**Electronic throttle body for a four-cylinder petrol engine**

**Who needs it and why**
- Engine builders who have dropped the pedal cable. The engine control unit (ECU) must set the intake air electrically and know the true opening.
- If the electrics fail, the driver must still get home slowly.

**Volume, cost and maker**
- 200,000 a year. Middle of the market: cost matters, but not ahead of safety.
- We are an automotive component maker with pressing, machining, moulding, casting, forging, welding, wire forming, plating and electronics assembly, and the usual suppliers of catalogue parts.

**It must fit**
- Manifold: 54 mm port, four M6 threads on a 60 mm square, seal on the manifold side. Its flange is 72 mm square; below it and to one side, space is free for 30 mm behind the joint.
- Air hose of 62 mm bore.
- Two coolant hoses of 7 mm bore, up to 2 bar; passage at least 5 mm clear.
- An 8 mm hose that passes the body and must be held to it.
- Sealed six-way plug for 0.63 mm square pins, two rows of three, 4 mm apart: two for the motor, 5 V, ground, two signals.

**Targets**
- Size: within 145 x 90 x 130 mm. Mass: 0.8 kg at most.
- Closed: under 5 kg/h of air at full manifold vacuum (0.8 bar).
- Power lost at any opening: settles within 0.5 s at an opening that passes 25 to 50 kg/h at full vacuum.
- At 12 V, at least 1 Nm to spare at the valve, to free ice or deposits. The ECU supplies up to 10 A.
- Two independent position signals within 0 to 5 V, one rising and one falling.

**Environment**
- On the engine: -40 to 140 °C, vibration, fuel vapour.
- Hosing and brief immersion, IP67.

## Design

**What the valve has to withstand**

A butterfly plate in a 54 mm bore has 2,290 mm² of face. At 0.8 bar that is 183 N on the closed plate, carried by the shaft and shared almost evenly by its two bearings. The pressure balances about the shaft, so the drive works mainly against springs, friction and ice.

The power-off rule shapes everything else. The valve must come to the same small opening from wide open and from closed, with a dead motor hanging on it. That excludes a worm drive, which would hold its angle.

**Where the motor goes**

A 30 mm brushed motor, 53.5 mm long, is a common bought size. In line with the shaft it would add its length to a body already 114 mm tall: 167 mm against 130 allowed. I lay it beside the barrel, parallel to the shaft, with all gears in one case below. The case and motor pocket reach behind the manifold joint, where the brief leaves room.

I specify 0.12 Nm at stall, too little when hot. The springs resist with up to about 0.46 Nm, so 1 Nm to spare needs 1.46 Nm at the shaft, or 12:1 before losses. I take 17.1:1. In one stage, a 14-tooth pinion of module 0.7 would need a 240-tooth wheel and 89 mm between axes, making the body about 158 mm wide. Two stages, 14 to 64 teeth and 12 to 45, bring the motor within 55 mm of the shaft.

The second stage has module 1, because it carries 92 N at stall (2.06 Nm at 22.5 mm). The last gear is only a sector of 13 teeth, since the plate turns 82 degrees.

**Coming to rest from both sides**

One torsion spring closes the plate. Seven coils of 1.5 mm stainless wire on a 22 mm mean diameter give 1.7 Nmm per degree. Wound up by 125 degrees at rest, it gives 0.20 Nm closed, 0.21 at rest and 0.34 wide open. Through the gears, 0.20 Nm can overcome 11.7 mNm of motor drag before other friction, so I order the motor with 5 to 8 mNm.

Something stronger must stop the plate 7 degrees before closed. A second torsion spring with a lever is one way, but a spring like the first takes another 13 mm of shaft and brings the height to 127 mm of the 130 allowed. I use a plunger in the side of the gear case. Its coil spring presses with 32 N at rest and 41 N closed, on a 16 mm arm. Less the return spring, that leaves 0.30 to 0.46 Nm toward rest.

The plunger's collar on the casting fixes the rest angle. A threaded sleeve behind it is the closed stop, set from outside against the measured airflow. It must act before the plate wedges in the bore.

**The air gap**

The plate closes leaning 8 degrees from square, so its rim is cut on that slant, 0.03 mm clear of the bore. The gap is π x 54 x 0.03 = 5.1 mm². At sonic flow, 236 kg/s per m² with a coefficient of 0.7, it passes 3 kg/h; the shaft holes add a little.

At rest the plate stands at 15 degrees and uncovers 2,290 x (1 - cos 15°/cos 8°) = 56 mm², or 33 kg/h more.

This gap decides the housing's material. A plastic barrel that expanded by only 10 millionths per kelvin differently from the plate would shift by 0.03 mm at 140 °C, the whole gap. Plate and housing are both aluminium.

**Casting and shaft line**

The housing is die-cast A380, with 2.3 mm gear-case walls. The die opens along the bore; slides form the gear case, the far bearing boss and the plunger's hole. Bore, joint face, bearing seats and spigot are machined, so they carry stock.

Coolant passes through a cast block beside the bore to keep ice off the plate. Two turned brass nipples are pressed in with sealant, and a cup plug closes the passage's end.

The shaft is 9 mm stainless 303, turned, slit for the plate and ground at its journals. Steel and aluminium grow differently, so the far bearing locates it and it slides in the near one. Hot, a 19 mm aluminium seat opens by about 0.023 mm more than the bearing, so the near seat is 0.035 mm tight. The far seat, 0.015 tight on 13 mm, can just loosen; a pressed steel cap holds that ring on its shoulder. An O-ring in the shaft seals inside the near bearing. It and the bearing seals are of a low-temperature FKM.

The sector is PPS-GF40 moulded onto the shaft, through a cross hole. The intermediate gear is moulded in heat-stabilised PA46-GF30 and runs on a hardened pin, and the pinion is sintered steel.

**Reading the angle**

Wipers on carbon tracks would rub all the engine's life. I mould a 4 mm magnet into the sector's nose, on the shaft's axis, and put a dual magnetic angle sensor on the board under it; the model shows the board still bare. It reads the field's direction, so small changes in the air gap matter little. Each unit is programmed between its stops to 0.5 to 4.5 V, one output rising and one falling.

**A cover that makes the connections**

The cover is PBT-GF30, moulded round six brass terminals. The board is staked inside and soldered to them. Phosphor bronze contacts on the board grip the motor's tabs as the cover goes on, so there is no loose wiring. Two 11 mm dowels enter first and line everything up.

Screws would need bosses round the rim and six tightening operations. Six stainless spring clips hook under the cover and snap into grooves of the housing. The silicone lip stands 3.1 mm high in a 2.5 mm groove: 19% squeeze.

The passing hose sits in a holder of heat-stabilised PA46, snapped onto a cast fin.

**Order of assembly**

1. Press nipples, plug, gear pin and bearings into the housing.
2. Fit O-ring and return spring to the shaft with its moulded sector. Wind the spring in a fixture that holds it until the plunger is in. Slide the shaft through the near bearing and press it into the far one; fit circlip and end cap.
3. Hold the shaft open, slide in the plate, close it to centre it, and tighten its screws.
4. Fit plunger, spring and sleeve; set the closed airflow before the sealant cures.
5. Fit wave washer, motor with pinion, and intermediate gear.
6. Push on the finished cover, snap on the clips, program the sensor, and add the hose holder.

**Check against the brief**

- Interfaces: met. 6.6 mm holes on a 60 mm square, 62 mm spigot with a 63.5 mm bead, 7 mm nipples, six 0.63 mm pins 4 mm apart, 8.2 mm hose ring. Behind the joint the body takes 23 mm of the 30 free, outside the 72 mm flange. The shroud's fit and latch with the sealed plug are to be tested.
- Coolant passage: met, 5.2 mm at its narrowest, where 5 is asked. Tightness at 2 bar is to be tested.
- Size: met, about 127 x 78 x 114 mm within 145 x 90 x 130.
- Mass: estimated at 0.67 kg; to be weighed.
- Closed leakage: about 3.3 kg/h calculated; to be tested.
- Power-off airflow: about 36 kg/h calculated; to be tested.
- Return within 0.5 s: I estimate 0.15 s to the closed stop from wide open. The swing back to rest comes on top and is still to be worked out; to be tested hot and cold.
- Spare torque: missed when hot. At 20 °C it is 2.06 - 0.46 = 1.6 Nm before gear losses, and 1.3 Nm if they take 15%. At 140 °C the winding resists 47% more and ferrite magnets, losing 0.2% per kelvin, are 24% weaker, which leaves 2.06 / 1.47 x 0.76 x 0.85 - 0.46 = 0.45 Nm. The motor must give 0.11 Nm at stall when hot (0.11 x 17.1 x 0.85 - 0.46 = 1.1 Nm), thus at least 0.11 x 1.47 / 0.76 = 0.21 Nm at 20 °C; its maker must confirm that the same can allows this with 5 to 8 mNm of drag. Torque and current at stall peak at -40 °C: the gears must be checked for that torque, and the current must stay under 10 A even then. To be tested cold and hot.
- Signals: 0.5 to 4.5 V by programming, one rising and one falling; to be tested. Both halves of the sensor share the plug's one supply and ground, so a break in either takes out both signals. The ECU must then switch the motor off and leave the valve to its springs.
- IP67, vibration and fuel vapour: to be tested.
- -40 °C: the whole body is to be tested cold. Common FKM stiffens near -20 °C, 20 K too early, so I order the O-ring and the bearing seals in a dearer grade that stays elastic at -40 °C.
- 140 °C: to be tested. For the intermediate gear and the hose holder PA6 would be economical, but it ages too fast at continuous 140 °C. Heat-stabilised PA46 is good for about 150 °C, 10 K more than they need.
- Cost: not costed. Parts, tools and assembly must be priced for 200,000 a year before release.

The weakest spot is the sector's teeth. If power fails at wide open, the spinning rotor carries the plate through the rest position onto the closed stop, with an estimated 90 mJ. I place the teeth so that two share the blow. I estimate 120 MPa at their roots when hot, against a strength of about 145, and with only 3 mNm of motor drag nothing is left. Hence the lower limit on drag, and a drop test on the first samples, also for the intermediate gear's teeth, which carry the same force.

There is also only one return spring. If it breaks, closing depends on the motor and ECU. The ECU must therefore cut fuel above idle speed whenever the valve stands further open than commanded, and test the spring at each start; a second spring would add to the blow on the teeth.

**What is to be done next**

Neither step is in the model that follows. Both hold up its release.

1. Agree the fuel cut, the spring test and the motor's switch-off with the engine builder.
2. Choose the stronger motor and recheck the gears.

design.py (build123d, millimetres) builds the pieces and their assembly, and ends with product, the parts list, where each made piece names the folder of its shop programs. Its other words: bodies: what moves as one, the first standing still; joins: how the copies of a body hold; joints: a tree, each at 0 in the pose drawn; flexible: thin and springy; stops: copies that meet at the end of a range; couples: gears, screws, belts and cables; followers: pushed along until they touch; springs: their two ends; order: each copy with the way it comes from, and how far; show: about six seconds of the product at work; stands: false if it is held, hung or bolted down; mounted: what a wall, door or bench holds; set: formed after fitting; part_of: the larger machine; yearly: how many are made in a year; spec: the ratings, loads, sizes and flows of such a product; turn: leaves its place by turning. Part 1 of 2:

FILE: design.py
"""Electronic throttle body. Heights are measured from the bore's axis, which lies along y; the shaft stands on x = y = 0."""
from math import acos, copysign, cos, degrees, pi, radians, sin, tan

from build123d import *


def polar(radius, angle):
    return Vector(radius * cos(radians(angle)), radius * sin(radians(angle)))


# Plate angles from square, and the travel either way from the unpowered rest
CLOSED, REST, OPEN = 8, 15, 90
TO_CLOSED, TO_OPEN = REST - CLOSED, OPEN - REST

# Gear train
MODULE_1, PINION_TEETH, WHEEL_TEETH = 0.7, 14, 64
MODULE_2, IDLER_TEETH, SECTOR_TEETH = 1, 12, 45
SHIFT, BACKLASH, ROOT_R, IDLER_ANGLE = 0.3, 0.2, 0.4, 24  # the first three in modules
MESH_PHASE, SECTOR_ARC = 3, 104  # the sector's toothed arc starts here, so that two teeth share the blow on the closed stop
RATIO_1, RATIO_2 = WHEEL_TEETH / PINION_TEETH, SECTOR_TEETH / IDLER_TEETH
IDLER = polar(MODULE_2 * (IDLER_TEETH + SECTOR_TEETH) / 2, IDLER_ANGLE)
MOTOR = IDLER + Vector(MODULE_1 * (PINION_TEETH + WHEEL_TEETH) / 2, 0)
SECTOR_Z, SECTOR_H, WEB, FLANK_X = -51, 7, 2, -7.8
HUB_D, HUB_H, ARBOR_D, NOSE_D, NOSE_H, PAD_R = 15, 14.5, 19, 9.6, 6.6, 8.4
WHEEL_Z, WHEEL_H, IDLER_H, IDLER_BORE = -57, 5, 12.8, 4.1
PINION_Z, PINION_H, PINION_BORE = -58, 7, 3.17
PIN_D, PIN_FIT, PIN_L, PIN_Z, PIN_SEAT_Z, PIN_DEPTH, PIN_SOCKET = 4, 0.03, 26, -62, -44, 8.5, 4.3
MAGNET, MAGNET_SKIN = 4, 0.8  # a cube, magnetised across the shaft once it is moulded in
MAGNET_Z = SECTOR_Z - NOSE_H + MAGNET_SKIN

# Casting: the die opens along the bore and parts on the motor's axis
PARTING, DRAFT, CORE_DRAFT, STOCK, WALL = MOTOR.Y, 1.5, 2, 0.5, 2.3
BORE_D, MOUTH_D, THROAT_Y, INLET_Y = 54, 57, -6, -34
BARREL_D, BEAD_D, BEAD_L, LEAD_IN, HOSE_D, HOSE_Y = 65.5, 63.5, 4.5, 2.1, 62, -15  # spigot for a 62 mm intake hose
BOLT_PITCH, BOLT_D, HEAD_ROOM, EAR_D, FLANGE_Y = 60, 6.6, 13, 14.4, 8  # manifold face: four M6 with 12.5 mm heads on a 60 mm square
FACE_Y, PAD_D, WEB_Y, SPOT_DEPTH = 20, 12, 14.5, 0.4
BOLTS = [(x * BOLT_PITCH / 2, z * BOLT_PITCH / 2) for x, z in ((1, 1), (-1, 1), (-1, -1), (1, -1))]
BOSS_D, BOSS_Z, BAND_W, NECK_D, ARM_W = 19.4, 47.5, 10.6, 28.5, 9.5
EYE, EYE_D, EYE_Y = (45.5, 17), 7, 27
POCKET_D, POCKET_Z, CROWN_Z, FIN_X, FIN_Y, FIN_Z, FIN_T, HORN = 37, 9.5, 16.5, 54, -14, 22.5, 1.8, 1.5
RIB_T, RIB_Y, RIB_ROOT, SCREW_BOSS_Z = 3.4, -6, 29, -37
CASE_Z, LEDGE_Z, RIM_Z = -40, -51.5, -55.5
ROOT_Z, CEILING_Z = -42, -43
# Pads as (left, bottom, right, top): the hose stop in plan, the others from the front
HOSE_STOP, NECK_RIB, SIDE_PAD, CLIP_GUIDE = (-5.8, -13, 5.8, -5), (-3, ROOT_Z, 3, -29), (-27.7, -50.2, -22, -40.3), (31, -55.2, 33.5, -50.3)
PIN_PAD, SPRING_PAD, LEG_PAD, SLEEVE_PAD = (22, ROOT_Z, 30, -31), (-9, ROOT_Z, 9, -29.5), (-7, ROOT_Z, 1.5, -30), (-29, -52.5, -25, -41)
# Outlines as (x, y) or (x, y, corner radius)
WEB_PLAN = [(-30, 36.5), (-32.5, 21.5, 3), (-36, 11), (-43, 10), (-43, -25), (-30, -27), (-24, -18), (18, -18), (24, -28), (53, -28),
            (70, 8), (70.5, 10.5), (54, 23.5, 2), (41.5, 23.5, 5), (36, 31), (30, 36.5)]
FOOT_PLAN = [(-28.3, ROOT_Z), (36.5, ROOT_Z), (36.5, -26), (20, -22), (-20, -22), (-28.3, -26)]
CASE_PLAN = [(-26.6, PARTING, 30), (-26, -27, 25.5), (7.6, -27, 24), (15, -22.5, 0.6), (18, -28, 3.5), (27, -28, 8), (40, -18.6, 20), (54.5, -14, 20),
             (67.5, -14, 4), (72.3, 6, 20), (72.5, PARTING, 30), (71.9, 38, 19), (-26, 38, 16)]
RIM_PLAN = [(-30.5, PARTING, 30), (-29.8, -31.9, 26), (34, -31.9, 7), (42, -21.4, 7), (55, -17.2, 15), (71, -17.2, 6),
            (76.2, 5.5, 20), (76.4, PARTING, 30), (75.8, 41.9, 22), (-29.9, 41.9, 19)]
LEAD = 0.3  # width of the 30 degree lead-in of each press seat

# Coolant block, for 7 mm hose
COOLANT_X, COOLANT_D, COOLANT_ENDS = -43, 14.5, (-30.5, 11)
NIPPLE_ZS, NIPPLE_Y, NIPPLE_D, NIPPLE_BORE, NIPPLE_BEAD, NIPPLE_OUT = (2.5, -18.5), -6, 7, 5.2, 7.8, 23
NIPPLE_IN, NIPPLE_FIT, SEALANT_Z, SEALANT_H, PLUG_D, PLUG_H = 11, 0.05, -9, 0.3, 8, 4

# Shaft, and plate of strip rolled to within 0.03
SHAFT_D, SHAFT_HOLE, PLATE_T, PLATE_GAP = 9, 9.1, 1.5, 0.03
SCREW_ZS, SCREW_D, SCREW_L, SCREW_HOLE, SCREW_SEAT, SCREW_RECESS = (11.5, -11.5), 3, 6, 3.4, 2.2, 6
DIMPLES, DIMPLE_D, DIMPLE_H = [(6.3, 17.5), (6.3, -17.5)], 3, 0.5
TOP_BEARING, TOP_BEARING_Z = (6, 13, 5, 8.2), 35  # 686: bore, outside, width, inner ring
LOW_BEARING, LOW_BEARING_Z = (10, 19, 5, 12.9), -35.8  # 6800
SHAFT_ENDS, KEY_D, KEY_Z, FLAT_Y, FLAT_Z = (-49, 43.4), 4, -44, -2, 41.8
TOP_JOURNAL, LOW_JOURNAL = TOP_BEARING[0] + 0.008, LOW_BEARING[0] - 0.01  # m5 in the locating bearing, g6 sliding in the near one
TOP_FIT, LOW_FIT, PLUG_FIT = 0.015, 0.035, 0.09  # interference of the bearing seats (the near one seals, and stays tight when hot) and of the cup plugs
O_RING_BORE, O_RING_CORD, O_GROOVE_D, O_GROOVE_W = 8, 1, 8.4, 1.4  # seals the shaft in the near bearing
O_RING_Z = LOW_BEARING_Z + LOW_BEARING[2] / 2
GROOVE_D, GROOVE_W = 5.7, 0.8  # groove to DIN 471
CAP_D, CAP_H, CAP_WALL, CAP_Z = 14, 5, 1, TOP_BEARING_Z + TOP_BEARING[2]  # the cap's rim holds the far bearing's outer ring on its shoulder
CAP_SEAT_Z = CAP_Z - 0.2
LOW_RELIEF_Z, TOP_RELIEF_Z = -30, 33
SLOT_W, SAW_D, SAW_OFFSET, SAW_RUN = 1.55, 20, 7.2, 20.2  # the slot ends inside the reamed shaft holes

# Return spring: 0.21 Nm at rest, 0.34 wide open. Limp-home plunger: 32 N at rest
SPRING_WIRE, SPRING_R, SPRING_PITCH, SPRING_START, SPRING_WRAP, SPRING_BEND, SPRING_LEG, SPRING_PRELOAD = 1.5, 11, 1.6, 60, 2550, 3, 3, 125
SPRING_Z = SECTOR_Z + WEB + SPRING_WIRE / 2
PLUNGER_Y, PLUNGER_Z, PLUNGER_D, PLUNGER_PLAY, PLUNGER_BORE, PLUNGER_FLOOR, COLLAR_D, COLLAR_H = 16, -47, 6, 0.05, 4.8, 1.2, 6.8, 1
GUIDE_X, COLLAR_X, STROKE = -11, -19.2, PLUNGER_Y * sin(radians(TO_CLOSED))
COIL_WIRE, COIL_D, COIL_TURNS, COIL_FREE, COIL_L = 0.8, 4.6, 14, 24.3, 17.5
SLEEVE_D, SLEEVE_PITCH, SLEEVE_L, SLEEVE_BORE, SLEEVE_SLOT, SLEEVE_TAP_X = 8, 1, 7.3, 5, 1.2, -20.8
COIL_X, SLEEVE_X = -PAD_R - PLUNGER_FLOOR, COLLAR_X - COLLAR_H - STROKE
SLEEVE_DEPTH = SLEEVE_X - COIL_X + COIL_L

# Motor
MOTOR_D, MOTOR_Z, MOTOR_L, MOTOR_FLANGE, MOTOR_SHAFT, TAIL_D, TAIL_Z = 30, -46.5, 53.5, 1.5, 3.2, 12, 12
MOTOR_BORE, WASHER_GAP, EAR_REACH, EAR_ANGLE = 30.15, 0.7, 20, -62
MOTOR_EARS = [polar(side * EAR_REACH, EAR_ANGLE) for side in (1, -1)]
MOTOR_TABS, TAB_T, TAP_DEPTH = [Vector(0, -11), Vector(0, 11)], 0.8, 5.5

# Cover, heights from the rim
SKIRT_H, COVER_H, FLOOR_Z, GROOVE_IN, GROOVE_OUT, GROOVE_H = 7, 9.5, -7, 3.8, 1.4, 2.5
SEAL_W, SEAL_H, SEAL_TAPER, NIBS = 1.7, 3.1, 9, 12
# Two dowels of the cover stand in a reamed hole and a slot of the housing, and enter before the motor's tabs
DOWELS, DOWEL_HOLE, DOWEL_PLAY, DOWEL_SLOT, DOWEL_H, DOWEL_POINT = [(-12, 31.7), (55, 31.7)], 4.5, 0.04, 0.6, 11, 2
SHROUD, SHROUD_L, SHROUD_W, SHROUD_H, SHROUD_FOOT = Location((52.7, -26.5), 14), 21.5, 13.6, 13, 10.7
SHROUD_R, SHROUD_WALL, LATCH_Z, LATCH_W = 6, 1.4, 6, 3
# Connector for the sealed six-way MQS plug (TE 1-967616-1): 0.63 square pins in two rows of three, 4 apart
MQS_PIN, MQS_PITCH, TERMINAL_R, TERMINAL_POINT, TERMINAL_TOPS = 0.63, 4, 0.6, 0.18, (1.5, -3.6)
LONG_ROW, SHORT_ROW = (-MQS_PITCH / 2, 22.5, -9.7), (MQS_PITCH / 2, 14.5, -8.1)  # pins 1 to 3 and 4 to 6: y, span to the board, underside
COLUMNS = (MQS_PITCH, 0, -MQS_PITCH)
BOARD_Z, BOARD_T, PEGS, PEG_D, PEG_HOLE = -6, 1, [(-7, -8), (24, -8), (51, 12)], 2.4, 2.5
BOARD_PLAN = [(-11, -11.5, 2), (35, -11.5, 1), (39, -16, 1), (53, -11.9, 5), (62, -11.2, 2), (62, 27.7, 2), (46, 27.7, 2), (46, 5, 2), (-11, 5, 2)]
TERMINAL_HOLE, LEG_HOLE = 1.1, 1.2
TERMINAL_PADS = [(SHROUD * Pos(x, y + span)).position for y, span, _ in (LONG_ROW, SHORT_ROW) for x in COLUMNS]
# Motor contacts as (flat, bend, flat, ...): two leaves with flared tips, and across them two legs for the board
CONTACT_T, CONTACT_R, CONTACT_W, LEG_R, LEG_W = 0.35, 0.7, 4, 1.05, 1
LEAF_RUN, LEG_RUN = (1.4, -40, 7.9, 98, 1.6, 98, 7.9, -40, 1.4), (1.6, 90, 4.5, 90, 1.6)
CONTACT_PADS = [[MOTOR + tab + Vector(0, way * (LEG_RUN[2] / 2 + LEG_R + CONTACT_T / 2)) for way in (-1, 1)] for tab in MOTOR_TABS]

# Clips: (flat, bend, flat, ...) from the hook under the cover to the jaw, which snaps into a groove of the ledge, and its flared tip
CLIP_W, CLIP_T, CLIP_R = 13.5, 0.3, 1.2
CLIP_RUN = (0.4, 65, 0.35, 90, 8.65, 115, 0.3, -55, 0.4)
CLIP_EDGES = [(1, 30.5), (1, 54.3), (8, 31.5), (8, 70.5), (5, 10.5), (0, 11)]  # rim edge and distance along it
BEAD_W, BEAD_H, SEAT_LS = 1.55, 0.3, (8, 8, 14, 14, 14)  # the bead in front of a groove, and the lengths of the five milled grooves

# Hose holder: the ring's centre from the fin's edge, and the start and width of its opening in degrees
HOLDER_H, HOLDER_Z, HOLDER_WALL, HOLDER_BORE, HOLDER_RING, HOLDER_GAP = 9.5, 10.2, 1.2, 8.2, (-5, -3.4), (208, 100)
CATCH_Y, CATCH_H, CATCH_X, NOTCH_D, NOTCH_W = 5, 6, 0.55, 6, 2  # its barb, and the cutter of its notch and of the clips' grooves
NOTCH, NOTCH_RUN = Vector(FIN_X + CATCH_X - 0.2 + NOTCH_D / 2, FIN_Y + CATCH_Y - 0.2, HOLDER_Z + CATCH_H / 2), CATCH_H - 1.6

UP = (Align.CENTER, Align.CENTER, Align.MIN)
DOWN = (Align.CENTER, Align.CENTER, Align.MAX)
FLIP = Rot(180, 0, 0)


def at_y(y):
    """The plane at y that looks toward the inlet."""
    return Plane.XZ.offset(-y)


def at_z(z):
    return Plane.XY.offset(z)


def plunger_axis(x):
    """The plane at x on the plunger's axis that looks out of the gear case."""
    return Plane((x, PLUNGER_Y, PLUNGER_Z), x_dir=(0, -1, 0), z_dir=(-1, 0, 0))


def outline(corners, inset=0):
    with BuildSketch(mode=Mode.PRIVATE) as plan:
        Polygon(*[corner[:2] for corner in corners], align=None)
        for x, y, radius in (corner for corner in corners if any(corner[2:])):
            fillet(plan.vertices().sort_by_distance((x, y, 0))[0], radius)
        if inset:
            offset(amount=-inset)
    face = plan.face()
    return face if face.normal_at().Z > 0 else -face


def rect(x0, y0, x1, y1, radius=0, inset=0):
    return outline([(x0, y0, radius), (x1, y0, radius), (x1, y1, radius), (x0, y1, radius)], inset)


def turned(corners, place=Location()):
    """A solid of revolution about z from (radius, z, corner radius)."""
    with BuildPart(mode=Mode.PRIVATE) as body:
        revolve(Plane.XZ * outline(corners), Axis.Z)
    return place * body.part


def tapered(face, z0, z1, angle):
    """A prism from z0 that narrows toward z1."""
    with BuildPart(mode=Mode.PRIVATE) as body:
        extrude(at_z(z0) * face, z1 - z0, dir=(0, 0, 1))
        draft([f for f in body.faces() if abs(f.normal_at().Z) < 0.5], at_z(z0), angle if z1 > z0 else -angle)
    return body.part


def from_parting(face, y, edge=0):
    """A front view's shape, drawn from the parting to y with draft, its edge rounded there."""
    with BuildPart(mode=Mode.PRIVATE) as body:
        add(tapered(face, 0, PARTING - y, DRAFT))
        if edge:
            fillet(body.faces().sort_by(Axis.Z)[-1 if y < PARTING else 0].edges(), edge)
    return at_y(PARTING) * body.part


def roofed(face, bottom, top, edge=0):
    """A plan's shape from bottom to top, the top falling away from the parting for draft."""
    with BuildPart(mode=Mode.PRIVATE) as body:
        extrude(at_z(bottom) * face, top - bottom + 2)
        for way in (1, -1):
            split(bisect_by=Plane((0, PARTING, top), z_dir=(0, way * tan(radians(1)), 1)), keep=Keep.BOTTOM)
        if edge:
            fillet([e for f in body.faces() if f.normal_at().Z > 0.9 for e in f.edges() if abs(e.center().Y - PARTING) > 0.01], edge)
    return body.part


def blend(body, radius):
    """Rounds the inside corner that the last feature has made."""
    fillet(body.edges(Select.NEW), radius)


def round_face(d, x=0, y=0):
    return Face(Wire.make_circle(d / 2, Plane((x, y, 0))))


def clip_seats():
    """A place on the rim's edge for each clip, two in front, two at the back, right and left: x along the edge, y inward."""
    for k, distance in CLIP_EDGES:
        start, end = (Vector(*corner[:2]) for corner in RIM_PLAN[k:k + 2])
        way = (end - start).normalized()
        yield Plane(start + way * distance, x_dir=way, z_dir=(0, 0, 1)).location


def ear(angle):
    """A bolt boss with its arm to the barrel."""
    reach = BOLT_PITCH / 2 * 2 ** 0.5
    with BuildSketch(mode=Mode.PRIVATE) as plan:
        Circle(EAR_D / 2)
        Rectangle(reach - BORE_D / 2, ARM_W, align=(Align.MAX, Align.CENTER))
        fillet(plan.vertices().sort_by_distance((-EAR_D / 2, 0, 0))[:2], 3)
    return Rot(0, 0, angle) * Pos(reach, 0) * plan.face()


def barrel():
    """The air barrel and the far bearing boss, with its raised band and the hose stop."""
    back, front, boss = PARTING - FACE_Y - STOCK, PARTING - INLET_Y + STOCK, BOSS_D / 2
    with BuildPart() as body:
        add(turned([(0, back), (BARREL_D / 2 - 0.25, back), (BARREL_D / 2, 0), (BEAD_D / 2 + 0.3, front), (0, front)], at_y(PARTING).location * Rot(0, 0, -90)))
        add(turned([(0, RIB_ROOT - 1), (boss + 0.3, RIB_ROOT - 1), (boss - 0.05, BOSS_Z, 0.4), (0, BOSS_Z)]))
        blend(body, 1)
        with BuildSketch(mode=Mode.PRIVATE) as band:
            Circle(boss + 0.55)
            Rectangle(BAND_W, BOSS_D, align=(Align.CENTER, Align.MAX), mode=Mode.INTERSECT)
        add(tapered(band.face(), RIB_ROOT, BOSS_Z - 0.5, 1))
        add(tapered(rect(*HOSE_STOP, 1), RIB_ROOT, BARREL_D / 2 + 2.5, 3))
    return body.part


def flange():
    """The web, the bolt ears in front of it, and the pads behind it."""
    with BuildPart() as body:
        add(from_parting(outline(WEB_PLAN), WEB_Y))
        add([from_parting(ear(angle), FLANGE_Y, 0.8) for angle in (45, 135)])
        with BuildSketch(mode=Mode.PRIVATE) as foot:
            add([outline(FOOT_PLAN), ear(225)])
            fillet(foot.vertices().sort_by_distance((-BOLT_PITCH / 2, -(BOLT_PITCH + EAR_D) / 2, 0))[0], 2.5)
        add([from_parting(foot.face(), FLANGE_Y, 0.8), from_parting(foot.face(), PARTING + 1)])
        # pads round the bolts, the eye and the gear pin
        add([from_parting(round_face(PAD_D, *bolt), FACE_Y + STOCK) for bolt in BOLTS])
        add(from_parting(round_face(EYE_D + 4.5, *EYE), EYE_Y, 1))
        add(from_parting(rect(*PIN_PAD, 1), FACE_Y - 3))
    return body.part


def motor_pocket():
    """With the rib to the barrel and the fin, between whose horns the hose holder sits."""
    wall, fin = POCKET_D / 2, FIN_T / 2 + (PARTING - FIN_Y) * tan(radians(DRAFT))
    with BuildPart() as body:
        add(turned([(0, ROOT_Z), (wall, ROOT_Z), (wall, POCKET_Z, 2), (5, CROWN_Z, 3), (0, CROWN_Z)], Pos(MOTOR)))
        flare = outline([(-1, -2), (2.2, -2), (2.2, -0.5), (-0.1, -0.3, 2), (-0.1, 3), (-1, 3)])
        revolve(Plane(MOTOR, x_dir=MOTOR_EARS[1], z_dir=polar(1, EAR_ANGLE + 90)) * Pos(wall, CASE_Z) * flare, Axis(MOTOR, (0, 0, 1)), 180)
        add(from_parting(rect(RIB_ROOT, -RIB_T / 2, MOTOR.X - 1, RIB_T / 2), RIB_Y, 1))
        blend(body, 1)
        add(from_parting(rect(FIN_X - fin, POCKET_Z - 2.5, FIN_X + fin, FIN_Z, 1), FIN_Y - HORN, 0.25))
        blend(body, 0.6)
        extrude(at_y(FIN_Y) * rect(FIN_X - FIN_T, HOLDER_Z - 0.1, FIN_X + FIN_T, HOLDER_Z + HOLDER_H + 0.1), HORN + 1, mode=Mode.SUBTRACT)
    return body.part

def gear_case():
    """With the neck round the near bearing, the motor pocket and its screw bosses, the rim and the clips' seats."""
    neck = NECK_D / 2
    with BuildPart() as body:
        add(roofed(outline(CASE_PLAN), RIM_Z, CASE_Z, 1.5))
        extrude(at_z(ROOT_Z) * outline([(-neck - 1, PARTING - 0.4, 2), (-neck, -neck, neck - 0.5), (neck, -neck, neck - 0.5), (neck + 1, PARTING - 0.4, 2)]), 17)
        blend(body, 1)
        add(motor_pocket())
        for spot in MOTOR_EARS:
            x, near, far = MOTOR.X + spot.X, PARTING + copysign(3, spot.Y), PARTING + spot.Y + copysign(5, spot.Y)
            add(roofed(outline([(x - 5.5, near, 2), (x - 5, far, 4.5), (x + 5, far, 4.5), (x + 5.5, near, 2)]), ROOT_Z, SCREW_BOSS_Z, 1.5))
        add(from_parting(rect(*NECK_RIB), HOSE_Y + 0.3))
        # pads round the spring, its leg and the stop sleeve
        add([from_parting(rect(*SPRING_PAD, 1.5), WEB_Y + 0.3, 1), from_parting(rect(*LEG_PAD, 1.5), FACE_Y - 0.5, 1)])
        add([from_parting(rect(*SLEEVE_PAD, 1), PLUNGER_Y + way * 6) for way in (-1, 1)])
        add(from_parting(rect(*SIDE_PAD), -9))
        add(roofed(outline(RIM_PLAN), RIM_Z - STOCK, LEDGE_Z + 0.25, CLIP_R))
        *milled, _, left = clip_seats()
        for seat, length in zip(milled, SEAT_LS):
            extrude(seat * Plane.YZ.location * outline([(0.05, RIM_Z + 1), (8, RIM_Z + 1), (8, LEDGE_Z), (0.05, LEDGE_Z, CLIP_R)]), length / 2, both=True)
        # the left clip's groove runs along the pull and is cast
        groove = outline([(0.9, 0.6), (2.1, 0), (BEAD_W + NOTCH_W, 0), (BEAD_W + NOTCH_W + 0.2, 0.6)])
        extrude(left * Pos(0, 0, LEDGE_Z - BEAD_H) * Rot(0, 1, 0) * Plane.YZ.offset(-8).location * groove, 30, mode=Mode.SUBTRACT)
        add(at_y(-22) * tapered(rect(*CLIP_GUIDE, 0.6), 0, 10.7, DRAFT))
    return body.part

def coolant_block():
    """A cross tube, two nipple bosses, and their ribs to barrel and ear."""
    (low, high), (upper, lower) = COOLANT_ENDS, NIPPLE_ZS
    with BuildPart() as body:
        add(turned([(0, low), (COOLANT_D / 2 + 0.3, low, 1), (COOLANT_D / 2 + 0.3, high, 5), (0, high)], Pos(COOLANT_X, PARTING) * Rot(0, 0, 90)))
        add([from_parting(round_face(COOLANT_D, COOLANT_X, z), NIPPLE_Y, 0.8) for z in NIPPLE_ZS])
        blend(body, 1)
        add(from_parting(rect(COOLANT_X, upper - 1.3, -RIB_ROOT, upper + 1.3), NIPPLE_Y + 1, 0.6))
        add(from_parting(outline([(COOLANT_X, lower - 1.6), (-36.5, -27.2), (-34.7, -25.2), (COOLANT_X + 2, lower)]), FLANGE_Y - 1, 0.6))
    return body.part


def housing_body():
    """The casting's outside, with its machining stock."""
    with BuildPart() as body:
        add([barrel(), flange(), gear_case(), coolant_block()])
    return body.part


def core_pin(d, length, place, angle):
    """A core that is d across at its root on the place's xy plane, and narrows along its z."""
    return turned([(0, 0), (d / 2, 0), (d / 2 - length * tan(radians(angle)), length), (0, length)], place)


def gear_core():
    """What the lower slide forms."""
    with BuildPart() as core:
        # gear room, less the open stop and the bosses for plunger, dowels, gear pin and motor screws
        add(tapered(outline(CASE_PLAN, WALL), RIM_Z - STOCK, CEILING_Z, CORE_DRAFT))
        lug = (CEILING_Z - SECTOR_Z - SECTOR_H) * tan(radians(CORE_DRAFT))
        add(Rot(0, 0, -TO_OPEN) * tapered(rect(16, -4, 27, lug, 1), CEILING_Z, SECTOR_Z, CORE_DRAFT), mode=Mode.SUBTRACT)
        guide = outline([(SLEEVE_PAD[0], PLUNGER_Y - 6), (GUIDE_X + 0.7, PLUNGER_Y - 6, 1.5), (GUIDE_X - 0.8, PLUNGER_Y + 6, 1.5), (SLEEVE_PAD[0], PLUNGER_Y + 6)])
        add(tapered(guide, CEILING_Z, PLUNGER_Z - 6, CORE_DRAFT), mode=Mode.SUBTRACT)
        for x, y in DOWELS:
            add(tapered(rect(x - 5, y - 4.5, x + 5, y + 10, 4), CEILING_Z, RIM_Z - STOCK, CORE_DRAFT), mode=Mode.SUBTRACT)
            add(core_pin(DOWEL_HOLE - 0.5, DOWEL_H, Pos(x, y, RIM_Z - STOCK), 3))
        add(tapered(round_face(9, IDLER.X, IDLER.Y), CEILING_Z, PIN_SEAT_Z, 10), mode=Mode.SUBTRACT)
        for spot in MOTOR_EARS:
            add(tapered(round_face(7.2, MOTOR.X + spot.X, MOTOR.Y + spot.Y), CEILING_Z, MOTOR_Z, 3), mode=Mode.SUBTRACT)
        # motor pocket, spring pocket with the near bearing's seat, slot for the spring's leg and coolant passage
        motor, tail, top = MOTOR_D / 2, TAIL_D / 2, MOTOR_Z + MOTOR_L
        add(turned([(0, CEILING_Z - 1), (motor - 0.4, CEILING_Z - 1), (motor - 1.4, top + 0.5), (tail + 0.45, top + 2), (tail + 0.3, TAIL_Z), (0, TAIL_Z)], Pos(MOTOR)))
        seat, floor = LOW_BEARING[1] / 2, LOW_BEARING_Z + LOW_BEARING[2]
        add(turned([(0, CEILING_Z - 1), (SPRING_R + 1.6, CEILING_Z - 1), (SPRING_R + 1.3, LOW_BEARING_Z - 0.2), (seat - 0.3, LOW_BEARING_Z - 0.2),
                    (seat - 0.6, floor - STOCK), (8, floor - STOCK), (7.8, LOW_RELIEF_Z), (0, LOW_RELIEF_Z)]))
        leg, tip = -SPRING_BEND + SPRING_WIRE / 2, SPRING_R + SPRING_BEND + SPRING_LEG + 0.6
        slot = outline([(leg - 2.2, 8), (1.5, 8), (1.5, SPRING_R + 1.6), (leg + 0.15, SPRING_R + 3.2), (leg + 0.15, tip, 0.6), (leg - 2.2, tip, 0.6)])
        add(tapered(slot, CEILING_Z - 0.1, LOW_BEARING_Z - 0.2, CORE_DRAFT))
    return core.part + core_pin(PLUG_D - 0.4, 38, Pos(COOLANT_X, PARTING, COOLANT_ENDS[0]), 1.2)


def boss_core():
    # What the upper slide forms inside the far boss
    seat = TOP_BEARING[1] / 2
    return turned([(0, TOP_RELIEF_Z), (5.2, TOP_RELIEF_Z), (5.4, TOP_BEARING_Z + STOCK), (seat - 0.75, TOP_BEARING_Z + STOCK), (seat - 0.2, BOSS_Z), (0, BOSS_Z)])


def plunger_core():
    # What the side slide forms for the limp-home plunger
    return core_pin(6.2, 15, plunger_axis(SLEEVE_PAD[0]).location * FLIP, 2.5)


def air_cores():
    """What the two die halves form: air passage, bolt holes, eye and nipple seats."""
    bore, front, back = BORE_D / 2, PARTING - INLET_Y + STOCK, PARTING - FACE_Y - STOCK
    throat = PARTING - THROAT_Y
    cores = [turned([(0, back), (bore - 0.3, back), (bore - 0.75, 0), (bore - 0.3, throat), (bore + 0.6, throat + 1), (MOUTH_D / 2, front), (0, front)], at_y(PARTING).location)]
    for (x, z), d, length in [*((bolt, BOLT_D - 1.2, 9) for bolt in BOLTS), (EYE, EYE_D, 16)]:
        wide = d / 2 + length * tan(radians(CORE_DRAFT))
        cores.append(turned([(0, -length), (wide, -length), (d / 2, 0), (wide, length), (0, length)], at_y(PARTING).location * Pos(x, z)))
    return cores + [core_pin(NIPPLE_D - 0.6, NIPPLE_IN - STOCK, Pos(COOLANT_X, NIPPLE_Y, z) * Rot(-90, 0, 0), 3) for z in NIPPLE_ZS]


def lead_in(d, mouth):
    """The chamfer of a seat that runs down from the place mouth."""
    return turned([(0, 0), (d / 2 + LEAD, 0), (d / 2, -LEAD / tan(radians(30))), (0, -LEAD / tan(radians(30)))], mouth)


def make_housing():
    bead, hose = BEAD_D / 2, HOSE_D / 2
    with BuildPart() as housing:
        add(housing_body())
        for core in (gear_core(), boss_core(), plunger_core(), *air_cores()):
            add(core, mode=Mode.SUBTRACT)
        # manifold face, bore and bolt holes
        with BuildSketch(at_y(FACE_Y)):
            Circle(BARREL_D / 2 + 0.5)
            with Locations(*BOLTS):
                Circle(PAD_D / 2 + 0.3)
        extrude(amount=-1, mode=Mode.SUBTRACT)
        with BuildSketch(at_y(FACE_Y)):
            Circle(BORE_D / 2)
            with Locations(*BOLTS):
                Circle(BOLT_D / 2)
        extrude(amount=FACE_Y - THROAT_Y + 2, mode=Mode.SUBTRACT)
        # spigot with its bead
        add(turned([(0, 0), (bead - LEAD_IN, 0), (bead, -LEAD_IN), (bead, -BEAD_L), (hose, -BEAD_L), (hose, INLET_Y - HOSE_Y),
                    (bead + 2, INLET_Y - HOSE_Y), (bead + 2, 1), (0, 1)], at_y(INLET_Y).location), mode=Mode.SUBTRACT)
        # room for a bolt's head beside the motor pocket, and the notch for the hose holder's barb
        extrude(at_y(FLANGE_Y + SPOT_DEPTH) * round_face(HEAD_ROOM, *BOLTS[3]), 10, mode=Mode.SUBTRACT)
        with BuildSketch(at_y(NOTCH.Y)):
            with Locations((NOTCH.X, NOTCH.Z)):
                SlotCenterToCenter(NOTCH_RUN, NOTCH_D, rotation=90)
        extrude(amount=-NOTCH_W, mode=Mode.SUBTRACT)
        # grooves for the clips' jaws
        for seat, length in zip(clip_seats(), SEAT_LS):
            with BuildSketch(seat * at_y(BEAD_W).location):
                with Locations((0, LEDGE_Z - BEAD_H + NOTCH_D / 2)):
                    SlotCenterToCenter(length, NOTCH_D)
            extrude(amount=-NOTCH_W, mode=Mode.SUBTRACT)
        # nipple seats
        for d, depth in ((NIPPLE_D, NIPPLE_IN), (NIPPLE_BORE, PARTING - NIPPLE_Y)):
            with Locations(*[at_y(NIPPLE_Y).location * Pos(COOLANT_X, z) for z in NIPPLE_ZS]):
                Cylinder(d / 2, depth, align=DOWN, mode=Mode.SUBTRACT)
        # rim, shaft line, and the holes for plug, dowels, gear pin, motor and its screws
        split(bisect_by=at_z(RIM_Z))
        low, floor = (LOW_BEARING[1] - LOW_FIT) / 2, LOW_BEARING_Z + LOW_BEARING[2]
        top, cap = (TOP_BEARING[1] - TOP_FIT) / 2, CAP_SEAT_Z
        add(turned([(0, CEILING_Z), (low, CEILING_Z), (low, floor), (SHAFT_HOLE / 2, floor), (SHAFT_HOLE / 2, TOP_BEARING_Z), (top, TOP_BEARING_Z), (top, cap),
                    (CAP_D / 2, cap), (CAP_D / 2, BOSS_Z), (0, BOSS_Z)]), mode=Mode.SUBTRACT)
        with Locations((COOLANT_X, PARTING, COOLANT_ENDS[0])):
            Cylinder(PLUG_D / 2, PLUG_H + 1, align=UP, mode=Mode.SUBTRACT)
        with BuildSketch(at_z(RIM_Z)):
            with Locations(DOWELS[0]):
                Circle(DOWEL_HOLE / 2)
            with Locations(DOWELS[1]):
                SlotCenterToCenter(DOWEL_SLOT, DOWEL_HOLE)
        extrude(amount=DOWEL_H + 0.5, mode=Mode.SUBTRACT)
        with Locations(Pos(IDLER.X, IDLER.Y, PIN_SEAT_Z)):
            Cylinder((PIN_D - PIN_FIT) / 2, PIN_DEPTH, align=UP, mode=Mode.SUBTRACT)
            Cylinder(PIN_D / 2 - 0.1, PIN_DEPTH + 0.5, align=UP, mode=Mode.SUBTRACT)
        with Locations((MOTOR.X, MOTOR.Y, MOTOR_Z)):
            Cylinder(MOTOR_BORE / 2, MOTOR_L + 0.8, align=UP, mode=Mode.SUBTRACT)
        with Locations(*[Pos(MOTOR + spot + Vector(0, 0, MOTOR_Z)) for spot in MOTOR_EARS]):
            Cylinder(SCREW_D / 2, TAP_DEPTH, align=UP, mode=Mode.SUBTRACT)
            Cylinder(1.25, TAP_DEPTH + 1.3, align=UP, mode=Mode.SUBTRACT)
        # stepped bore of the limp-home plunger
        for d, x in ((PLUNGER_D, GUIDE_X + 1), (SLEEVE_D - SLEEVE_PITCH, COLLAR_X), (SLEEVE_D, SLEEVE_TAP_X)):
            with Locations(plunger_axis(x)):
                Cylinder(d / 2, x - SLEEVE_PAD[0], align=UP, mode=Mode.SUBTRACT)
        # lead-ins of the press seats
        from_below = [(2 * low, (0, 0, LOW_BEARING_Z - 0.2)), (PIN_D - PIN_FIT, (IDLER.X, IDLER.Y, PIN_SEAT_Z)), (PLUG_D, (COOLANT_X, PARTING, COOLANT_ENDS[0]))]
        add([lead_in(d, Pos(mouth) * FLIP) for d, mouth in from_below], mode=Mode.SUBTRACT)
        add([lead_in(2 * top, Pos(0, 0, cap)), lead_in(CAP_D, Pos(0, 0, BOSS_Z))], mode=Mode.SUBTRACT)
        add([lead_in(NIPPLE_D, at_y(NIPPLE_Y).location * Pos(COOLANT_X, z)) for z in NIPPLE_ZS], mode=Mode.SUBTRACT)
    return housing.part


def make_shaft():
    bottom, top = SHAFT_ENDS
    low, mid, far = LOW_JOURNAL / 2, SHAFT_D / 2, TOP_JOURNAL / 2
    step, groove = LOW_BEARING_Z + LOW_BEARING[2], TOP_BEARING_Z + TOP_BEARING[2]
    with BuildPart() as shaft:
        add(turned([(0, bottom), (low, bottom), (low, step), (mid, step + 0.5), (mid, TOP_BEARING_Z - 0.7), (mid - 0.7, TOP_BEARING_Z), (far, TOP_BEARING_Z), (far, groove),
                    (GROOVE_D / 2, groove), (GROOVE_D / 2, groove + GROOVE_W), (far, groove + GROOVE_W), (far, top - 0.5), (far - 0.5, top), (0, top)]))
        add(Pos(0, 0, O_RING_Z - O_GROOVE_W / 2) * ring(O_GROOVE_D, LOW_BEARING[1], O_GROOVE_W), mode=Mode.SUBTRACT)
        with Locations((0, FLAT_Y, FLAT_Z)):  # the flat clocks the shaft in the sector gear's mould
            Box(SHAFT_D, far, top - FLAT_Z, align=(Align.CENTER, Align.MAX, Align.MIN), mode=Mode.SUBTRACT)
        with BuildSketch(Plane.XZ):  # sawn from both sides
            with Locations((SAW_OFFSET, 0), (-SAW_OFFSET, 0)):
                SlotCenterToCenter(2 * SAW_RUN, SAW_D, rotation=90)
        extrude(amount=SLOT_W / 2, both=True, mode=Mode.SUBTRACT)
        with Locations(*[at_y(-mid).location * Pos(0, z) for z in SCREW_ZS]):
            CounterBoreHole(SCREW_HOLE / 2, SCREW_RECESS / 2, mid - SCREW_SEAT, mid)
            Hole(SCREW_D / 2)
        with Locations(at_y(0).location * Pos(0, KEY_Z)):  # the sector gear is moulded through it
            Hole(KEY_D / 2)
    return shaft.part


def make_plate():
    """Its rim is cut on the slant at which it closes."""
    with BuildPart() as plate:
        Box(2 * BORE_D, 2 * BORE_D, PLATE_T)
        Cylinder(BORE_D / 2 - PLATE_GAP, BORE_D, rotation=(0, CLOSED, 0), mode=Mode.INTERSECT)
        with Locations(*[(0, z) for z in SCREW_ZS]):
            Hole(SCREW_HOLE / 2)
        for z, mode in ((PLATE_T / 2, Mode.ADD), (-PLATE_T / 2, Mode.SUBTRACT)):
            with Locations(*[(x, y, z) for x, y in DIMPLES]):
                Cylinder(DIMPLE_D / 2, DIMPLE_H, align=UP, mode=mode)
    return plate.part


def gear(module, teeth, shift, first):
    """Involute teeth of 20 degrees with rounded roots, one of them at the angle first."""
    pitch, pressure = module * teeth / 2, radians(20)
    base, root, tip = pitch * cos(pressure), pitch + module * (shift - 1.25), pitch + module * (shift + 1)
    half = (pi / 2 + 2 * shift * tan(pressure) - BACKLASH / 2) / teeth + tan(pressure) - pressure
    foot = root + module * ROOT_R
    start = max(base, foot)
    radii = (start, (start + tip) / 2, tip)
    widths = [degrees(half - tan(acos(base / r)) + acos(base / r)) for r in radii]
    land = widths[0] + degrees(module * ROOT_R / root)
    edges = []
    for k in range(teeth):
        angle = first + k * 360 / teeth
        for side in (-1, 1):
            edges.append(Edge.make_three_point_arc(*[polar(r, angle + side * w) for r, w in zip(radii, widths)]))
            flank = polar(1, angle + side * widths[0])
            edges.append(Edge.make_tangent_arc(flank * foot, -flank, polar(root, angle + side * land)))
            if base > foot:
                edges.append(Edge.make_line(flank * foot, flank * base))
        edges.append(Edge.make_line(polar(tip, angle - widths[2]), polar(tip, angle + widths[2])))
        edges.append(Edge.make_line(polar(root, angle + land), polar(root, angle + 360 / teeth - land)))
    return Face(Wire(edges))


def make_pinion():
    with BuildPart() as pinion:
        extrude(gear(MODULE_1, PINION_TEETH, SHIFT, 180), PINION_H, dir=(0, 0, 1))
        Hole(PINION_BORE / 2)
    return pinion.part


def make_idler():
    with BuildPart() as idler:
        extrude(gear(MODULE_1, WHEEL_TEETH, -SHIFT, 180 / WHEEL_TEETH), WHEEL_H, dir=(0, 0, 1))
        rim, hub, skin = MODULE_1 * WHEEL_TEETH / 2 - 3, 4.6, (WHEEL_H - WEB) / 2
        add(turned([(hub, 0), (rim, 0), (rim - 0.3, skin, 0.5), (hub + 0.3, skin, 0.5)]), mode=Mode.SUBTRACT)
        add(turned([(8, WHEEL_H), (8.3, WHEEL_H - skin, 0.5), (rim - 0.3, WHEEL_H - skin, 0.5), (rim, WHEEL_H)]), mode=Mode.SUBTRACT)
        extrude(at_z(WHEEL_H) * gear(MODULE_2, IDLER_TEETH, SHIFT, IDLER_ANGLE - MESH_PHASE * RATIO_2), IDLER_H - WHEEL_H, dir=(0, 0, 1))
        Hole(IDLER_BORE / 2)
    return idler.part

def make_sector():
    """Moulded on shaft and magnet. One flank meets the open stop, the round pad on the other the plunger; the slot takes the spring's leg."""
    leg, root, half = -SPRING_BEND + SPRING_WIRE / 2, MODULE_2 * (SECTOR_TEETH / 2 - SHIFT - 1.25), 180 / SECTOR_TEETH
    with BuildPart() as sector:
        with BuildSketch():
            add(gear(MODULE_2, SECTOR_TEETH, -SHIFT, IDLER_ANGLE + MESH_PHASE + half))
            with PolarLocations(root - 0.1, 2, MESH_PHASE - half, 2 * (SECTOR_ARC + 2 * half)):  # no part of a tooth is left on either flank
                Rectangle(3, 3, align=(Align.MIN, Align.CENTER), mode=Mode.SUBTRACT)
            Polygon((0, 0), (25, 0), (25, 25), (FLANK_X, 25), (FLANK_X, 0), align=None, mode=Mode.INTERSECT)
            add(round_face(2 * PAD_R, 0, PLUNGER_Y) & rect(-PAD_R - 1, 0, FLANK_X, 25))
        extrude(amount=SECTOR_H)
        with BuildSketch(mode=Mode.PRIVATE) as pocket:
            Circle(18.8)
            Polygon((0, 2.2), (25, 2.2), (25, 25), (FLANK_X + 2.2, 25), (FLANK_X + 2.2, 0), align=None, mode=Mode.INTERSECT)
            Circle(SPRING_R + 2.2)
            with Locations(Rot(0, 0, SPRING_START) * Pos(SPRING_R + SPRING_BEND + 0.2, leg - 0.05)):
                Rectangle(8, 2, align=(Align.MIN, Align.MIN), mode=Mode.SUBTRACT)
                with Locations((1, -SPRING_WIRE - 0.4)):
                    Rectangle(8, 2, align=(Align.MIN, Align.MAX), mode=Mode.SUBTRACT)
        add(tapered(pocket.face(), SECTOR_H, WEB, 1), mode=Mode.SUBTRACT)
        add(turned([(0, -NOSE_H), (NOSE_D / 2 - 0.15, -NOSE_H), (NOSE_D / 2, 0), (SPRING_R + 1.3, 0), (SPRING_R + 1.3, WEB), (HUB_D / 2, WEB), (HUB_D / 2 - 0.2, HUB_H, 0.5), (0, HUB_H)]))
        # ribs that centre the spring's coils, and windows where the mould holds the magnet
        with PolarLocations(0, 6):
            add(tapered(rect(HUB_D / 2 - 1, -0.9, ARBOR_D / 2, 0.9), WEB, HUB_H - 1, 0.7))
        with Locations((0, 0, -NOSE_H)), PolarLocations(0, 2, 0, 180):
            Box(MAGNET + 2.4, 1.2, MAGNET_SKIN + 1.5, align=UP, mode=Mode.SUBTRACT)
        add(Pos(0, 0, MAGNET_Z - SECTOR_Z) * make_magnet(), mode=Mode.SUBTRACT)
        add(Pos(0, 0, -SECTOR_Z) * Rot(0, 0, -REST) * make_shaft(), mode=Mode.SUBTRACT)
    return sector.part


def make_return_spring():
    """Right-hand coils with a radial leg at each end; opening the plate winds it tighter."""
    with BuildPart() as spring:
        with BuildLine() as wire:
            coil = Helix(SPRING_PITCH, SPRING_PITCH * SPRING_WRAP / 360, SPRING_R)
            for end, way, angle in ((0, -1, 0), (1, 1, SPRING_WRAP)):
                along, out = (coil % end) * way, polar(1, angle)
                bend = TangentArc(coil @ end, coil @ end + (along + out) * SPRING_BEND, tangent=along)
                Line(bend @ 1, bend @ 1 + out * SPRING_LEG)
        for edge in wire.edges():
            sweep(Plane(edge @ 0, z_dir=edge % 0) * round_face(SPRING_WIRE), edge, is_frenet=True)
    return spring.part

def plunger_profile(stock=0):
    """A cup round its spring; z runs from its flat tip toward its collar."""
    r, bore, front = (PLUNGER_D - PLUNGER_PLAY) / 2 + stock, PLUNGER_BORE / 2, -PAD_R - COLLAR_X
    back = front + COLLAR_H
    return [(0, 0), (r - 0.3, 0), (r, 0.3), (r, front), (COLLAR_D / 2, front), (COLLAR_D / 2, back), (bore, back), (bore, PLUNGER_FLOOR), (0, PLUNGER_FLOOR)]


def make_plunger():
    with BuildPart() as plunger:
        add(turned(plunger_profile()))
    return plunger.part


def make_plunger_spring():
    with BuildPart() as coil:
        Cylinder(COIL_D / 2, COIL_L, align=UP)
        Hole(COIL_D / 2 - COIL_WIRE)
    return coil.part


def make_sleeve():
    """Seats the plunger's spring; its rim is the closed stop, set from outside by the slot."""
    r = SLEEVE_D / 2
    with BuildPart() as sleeve:
        add(turned([(SLEEVE_BORE / 2, 0), (r - 0.7, 0), (r, 0.7), (r, SLEEVE_L - 0.7), (r - 0.7, SLEEVE_L), (0, SLEEVE_L), (0, SLEEVE_DEPTH), (SLEEVE_BORE / 2, SLEEVE_DEPTH)]))
        with Locations((0, 0, SLEEVE_L)):
            Box(SLEEVE_D, SLEEVE_SLOT, SLEEVE_SLOT, align=DOWN, mode=Mode.SUBTRACT)
    return sleeve.part


def nipple_profile():
    """From the press seat, whose groove holds the sealant, to the hose's bead."""
    crest = (NIPPLE_D + NIPPLE_FIT) / 2
    root = crest - SEALANT_H
    groove = [(crest, SEALANT_Z), (root, SEALANT_Z), (root, SEALANT_Z + 0.5), (crest, SEALANT_Z + 1.5)]
    return [(root, -NIPPLE_IN), *groove, (crest, NIPPLE_OUT - 5.5),
            (NIPPLE_BEAD / 2, NIPPLE_OUT - 4), (NIPPLE_BEAD / 2, NIPPLE_OUT - 1.5), (root + 0.1, NIPPLE_OUT)]


def make_nipple():
    with BuildPart() as nipple:
        add(turned([(NIPPLE_BORE / 2, -NIPPLE_IN), *nipple_profile(), (NIPPLE_BORE / 2, NIPPLE_OUT)]))
    return nipple.part


def strip(run, thickness, radius, width, base):
    """A bent strip from (flat, bend, flat, ...), its width along x; the flat run[base] lies on z = 0, centred on y = 0."""
    with BuildPart(mode=Mode.PRIVATE) as body:
        with BuildSketch(Plane.YZ):
            with BuildLine():
                for way, steps in ((1, run[base + 1:]), (-1, run[base - 1::-1])):
                    end = Line((0, thickness / 2), (way * run[base] / 2, thickness / 2))
                    for angle, flat in zip(steps[::2], steps[1::2]):
                        end = JernArc(end @ 1, end % 1, radius + thickness / 2, way * angle)
                        end = Line(end @ 1, end @ 1 + (end % 1) * flat)
            trace(line_width=thickness)
        extrude(amount=width / 2, both=True)
    return body.part


def make_clip():
    return strip(CLIP_RUN, CLIP_T, CLIP_R, CLIP_W, 4)


def terminal_run(row):
    """The long leg is the connector's pin, the short one is soldered in the board."""
    _, span, z = row
    pin, tail = (top - z - MQS_PIN - TERMINAL_R for top in TERMINAL_TOPS)
    return pin, 90, span - MQS_PIN - 2 * TERMINAL_R, 90, tail


def make_terminal(row):
    with BuildPart() as terminal:
        add(strip(terminal_run(row), MQS_PIN, TERMINAL_R, MQS_PIN, 2))
        tips = [face for face in terminal.faces().filter_by(Plane.XY) if face.center().Z > 2 * MQS_PIN]
        chamfer([edge for face in tips for edge in face.edges().filter_by(Axis.Y)], TERMINAL_POINT)
    return terminal.part


def terminals(row):
    (y, span, z), terminal = row, make_terminal(row)
    return [SHROUD * Pos(x, y + span / 2, z) * terminal for x in COLUMNS]


def make_contact():
    """Each leaf presses on the motor's tab with 2.7 N, and still touches it 0.35 off centre."""
    with BuildPart() as contact:
        add(strip(LEAF_RUN, CONTACT_T, CONTACT_R, CONTACT_W, 4))
        add(Pos(0, 0, CONTACT_T) * FLIP * Rot(0, 0, 90) * strip(LEG_RUN, CONTACT_T, LEG_R, LEG_W, 2))
    return contact.part


def make_board():
    # A dual angle sensor on the shaft's axis reads the direction of the magnet's field, not its strength. It is programmed
    # through the connector against the plate's stops, to 0.5 to 4.5 V with one output rising and one falling
    with BuildPart() as board:
        extrude(outline(BOARD_PLAN), BOARD_T)
        for places, d in ((TERMINAL_PADS, TERMINAL_HOLE), (sum(CONTACT_PADS, []), LEG_HOLE), (PEGS, PEG_HOLE)):
            with Locations(*places):
                Hole(d / 2)
    return board.part


def make_cover(staked=True):
    """Moulded round the terminals; the pegs are staked over the board."""
    rim, half, side = outline(RIM_PLAN), SHROUD_L / 2, SHROUD_W / 2
    with BuildPart() as cover:
        # skirt, pan and the groove between them that the clips hook into
        add(tapered(rim, 0, -SKIRT_H, 1))
        fillet(cover.faces().sort_by(Axis.Z)[0].edges(), CLIP_R)
        add(SHROUD * tapered(rect(-half - 5.8, 2, 2 - half, 4), 0, -COVER_H, 1))  # brace to the shroud
        extrude(at_z(-SKIRT_H) * outline(RIM_PLAN, 1.7), 3, mode=Mode.SUBTRACT)
        with BuildPart() as pan:
            add(tapered(outline(RIM_PLAN, 3.3), -3.5, -COVER_H, 1.5))
            fillet(pan.faces().sort_by(Axis.Z)[0].edges(), 1.5)
        # ribs on each side of a clip
        rib = tapered(rect(-0.8, -0.9, 0.8, 1.6), 0, -SKIRT_H - 1, 1)
        add([seat * Pos(way * (CLIP_W / 2 + 1.1), 0) * rib for seat in clip_seats() for way in (1, -1)])
        # connector shroud with its bridge, key, guide rib and latch nose
        shroud, mouth = (rect(-half, -side, half, side, SHROUD_R, inset) for inset in (0, SHROUD_WALL))
        key = outline([(0, -side), (half + 0.7, -side, 0.4), (half + 0.7, 3.6 - side, 0.4), (0, 3.6 - side)])
        with BuildPart() as foot:
            add(SHROUD * tapered(shroud, 0, -SHROUD_FOOT, 1))
            fillet(foot.faces().sort_by(Axis.Z)[0].edges(), 1.5)
            split(bisect_by=Plane(SHROUD * Pos(half, 0, -6) * Rot(0, -55, 0)))
        guide = rect(2.5 - half, 0.1 - side, 5.5 - half, 2.5 - side, 0.5)
        add([SHROUD * tapered(face, 0, z, 1) for face in (key, guide) for z in (SHROUD_H, -5.5)])
        add(SHROUD * tapered(shroud, 0, SHROUD_H, 1))
        add(SHROUD * tapered(rect(-8.5, 0, 8.5, 13.5), 0, -COVER_H, 1))
        add(SHROUD * tapered(rect(-6, side, 7, side + 1.5, 0.5), 0, FLOOR_Z + 0.5, 1.5), mode=Mode.SUBTRACT)
        add(SHROUD * tapered(rect(-5.7, 0, 5.7, 22.5, 1), -COVER_H + 0.5, -SHROUD_FOOT, 3))  # under the long terminals
        with BuildSketch(Plane(SHROUD * Plane.XZ.location)):
            Polygon((1 - half, -6), (-half - 0.2, -6), (-half - 0.35, LATCH_Z), (-half - 1.5, LATCH_Z),
                    (-half - 1.5, LATCH_Z + 1), (0.5 - half, LATCH_Z + 5), (1 - half, LATCH_Z + 5), align=None)
        extrude(amount=LATCH_W / 2, both=True)
        add(SHROUD * tapered(mouth, SHROUD_H, FLOOR_Z + 0.5, 0.7), mode=Mode.SUBTRACT)
        # room, seal groove, the gear pin's boss, the dowels on their cored posts, and the board's posts
        add(tapered(outline(RIM_PLAN, 5.1), 0, FLOOR_Z, 1.5), mode=Mode.SUBTRACT)
        extrude(outline(RIM_PLAN, GROOVE_OUT) - outline(RIM_PLAN, GROOVE_IN), GROOVE_H, dir=(0, 0, -1), mode=Mode.SUBTRACT)
        top = WHEEL_Z - RIM_Z - 0.4
        add(turned([(PIN_SOCKET / 2, FLOOR_Z), (4.1, FLOOR_Z), (4, top), (PIN_SOCKET / 2 + 0.4, top), (PIN_SOCKET / 2 + 0.05, top - 0.8)], Pos(IDLER)))
        dowel = (DOWEL_HOLE - DOWEL_PLAY) / 2
        for place in (Pos(*spot) for spot in DOWELS):
            add(place * tapered(rect(-1, 0, 1, 5.8), FLOOR_Z, -0.2, 1))
            add(turned([(0, FLOOR_Z), (3.4, FLOOR_Z), (3.25, -0.2), (dowel, -0.2), (dowel, 2), (dowel - 0.08, DOWEL_H - DOWEL_POINT), (0.9, DOWEL_H), (0, DOWEL_H)], place))
            add(core_pin(2.8, COVER_H - 2, place * Pos(0, 0, -COVER_H), 1.5), mode=Mode.SUBTRACT)
        r, head, seat = PEG_D / 2, PEG_D * 0.8, BOARD_Z + BOARD_T
        tip = [(r, seat), (head, seat), (head, seat + 0.7), (0, seat + 0.7)] if staked else [(r, seat + 0.7 * (head / r) ** 2), (0, seat + 0.7 * (head / r) ** 2)]
        add([turned([(0, FLOOR_Z), (2.2, FLOOR_Z), (2.1, BOARD_Z), (r, BOARD_Z), *tip], Pos(*peg)) for peg in PEGS])
        add(terminals(LONG_ROW) + terminals(SHORT_ROW), mode=Mode.SUBTRACT)
    return cover.part


def make_seal():
    # A lip of 40 Shore A, drawn at its free height, which the rim squeezes by 19%; its nibs wedge it in the groove
    middle = (GROOVE_IN + GROOVE_OUT) / 2
    with BuildPart() as seal:
        add(tapered(outline(RIM_PLAN, middle - SEAL_W / 2) - outline(RIM_PLAN, middle + SEAL_W / 2), 0, SEAL_H, SEAL_TAPER))
        fillet(seal.faces().sort_by(Axis.Z)[-1].edges(), 0.3)
        line = outline(RIM_PLAN, middle).outer_wire()
        with Locations(*[line @ (k / NIBS) for k in range(NIBS)]):
            Cylinder((GROOVE_IN - GROOVE_OUT) / 2 + 0.1, 1.2, align=UP)
    return seal.part


def holder_outline():
    """Jaws that grip the fin, and an open ring for a hose; the origin is the fin's front edge."""
    jaw, ring = FIN_T / 2, HOLDER_BORE / 2
    with BuildSketch(mode=Mode.PRIVATE) as plan:
        add(outline([(-jaw - HOLDER_WALL - 0.1, -HOLDER_WALL), (jaw + HOLDER_WALL + 0.1, -HOLDER_WALL, 0.8), (jaw + HOLDER_WALL, 7, 0.4), (-jaw - HOLDER_WALL, 7, 0.4)]))
        with Locations(HOLDER_RING):
            Circle(ring + HOLDER_WALL)
            Circle(ring, mode=Mode.SUBTRACT)
            Polygon((0, 0), polar(9, HOLDER_GAP[0]), polar(9, sum(HOLDER_GAP)), align=None, mode=Mode.SUBTRACT)
            with PolarLocations(ring + 0.7, 2, HOLDER_GAP[0], 2 * HOLDER_GAP[1]):
                Circle(0.85)
        Polygon((-jaw - 0.05, 0), (jaw + 0.05, 0), (jaw + 0.05, 6.3), (jaw + 0.4, 7), (-jaw - 0.4, 7), (-jaw - 0.05, 6.3), align=None, mode=Mode.SUBTRACT)
    return plan.face()


def make_holder():
    with BuildPart() as holder:
        add(tapered(holder_outline(), 0, HOLDER_H, 0.5))
        add(tapered(Pos(CATCH_X, CATCH_Y) * outline([(0, 0), (1, 0), (1, 1.8), (0.65, 1.8), (0, 0.3)]), 0, CATCH_H, 0.5))  # barb
    return holder.part


def make_motor():
    """z = 0 is the flange's seat; the can rises, shaft and tabs point down."""
    tail = TAIL_Z - MOTOR_Z - WASHER_GAP
    with BuildPart() as motor:
        add(turned([(0, 0), (MOTOR_D / 2, 0), (MOTOR_D / 2, MOTOR_L, 1.5), (TAIL_D / 2, MOTOR_L), (TAIL_D / 2, tail), (0, tail)]))
        with BuildSketch():
            Circle(MOTOR_D / 2)
            SlotCenterPoint((0, 0), MOTOR_EARS[0], 7)
            with Locations(*MOTOR_EARS):
                Circle(SCREW_HOLE / 2, mode=Mode.SUBTRACT)
        extrude(amount=-MOTOR_FLANGE)
        Cylinder(4.5, 3.5, align=DOWN)
        with Locations(*MOTOR_TABS):
            Box(TAB_T, 2.8, 10, align=DOWN)
        Cylinder(MOTOR_SHAFT / 2 + 0.02, 20, mode=Mode.SUBTRACT)
    return motor.part
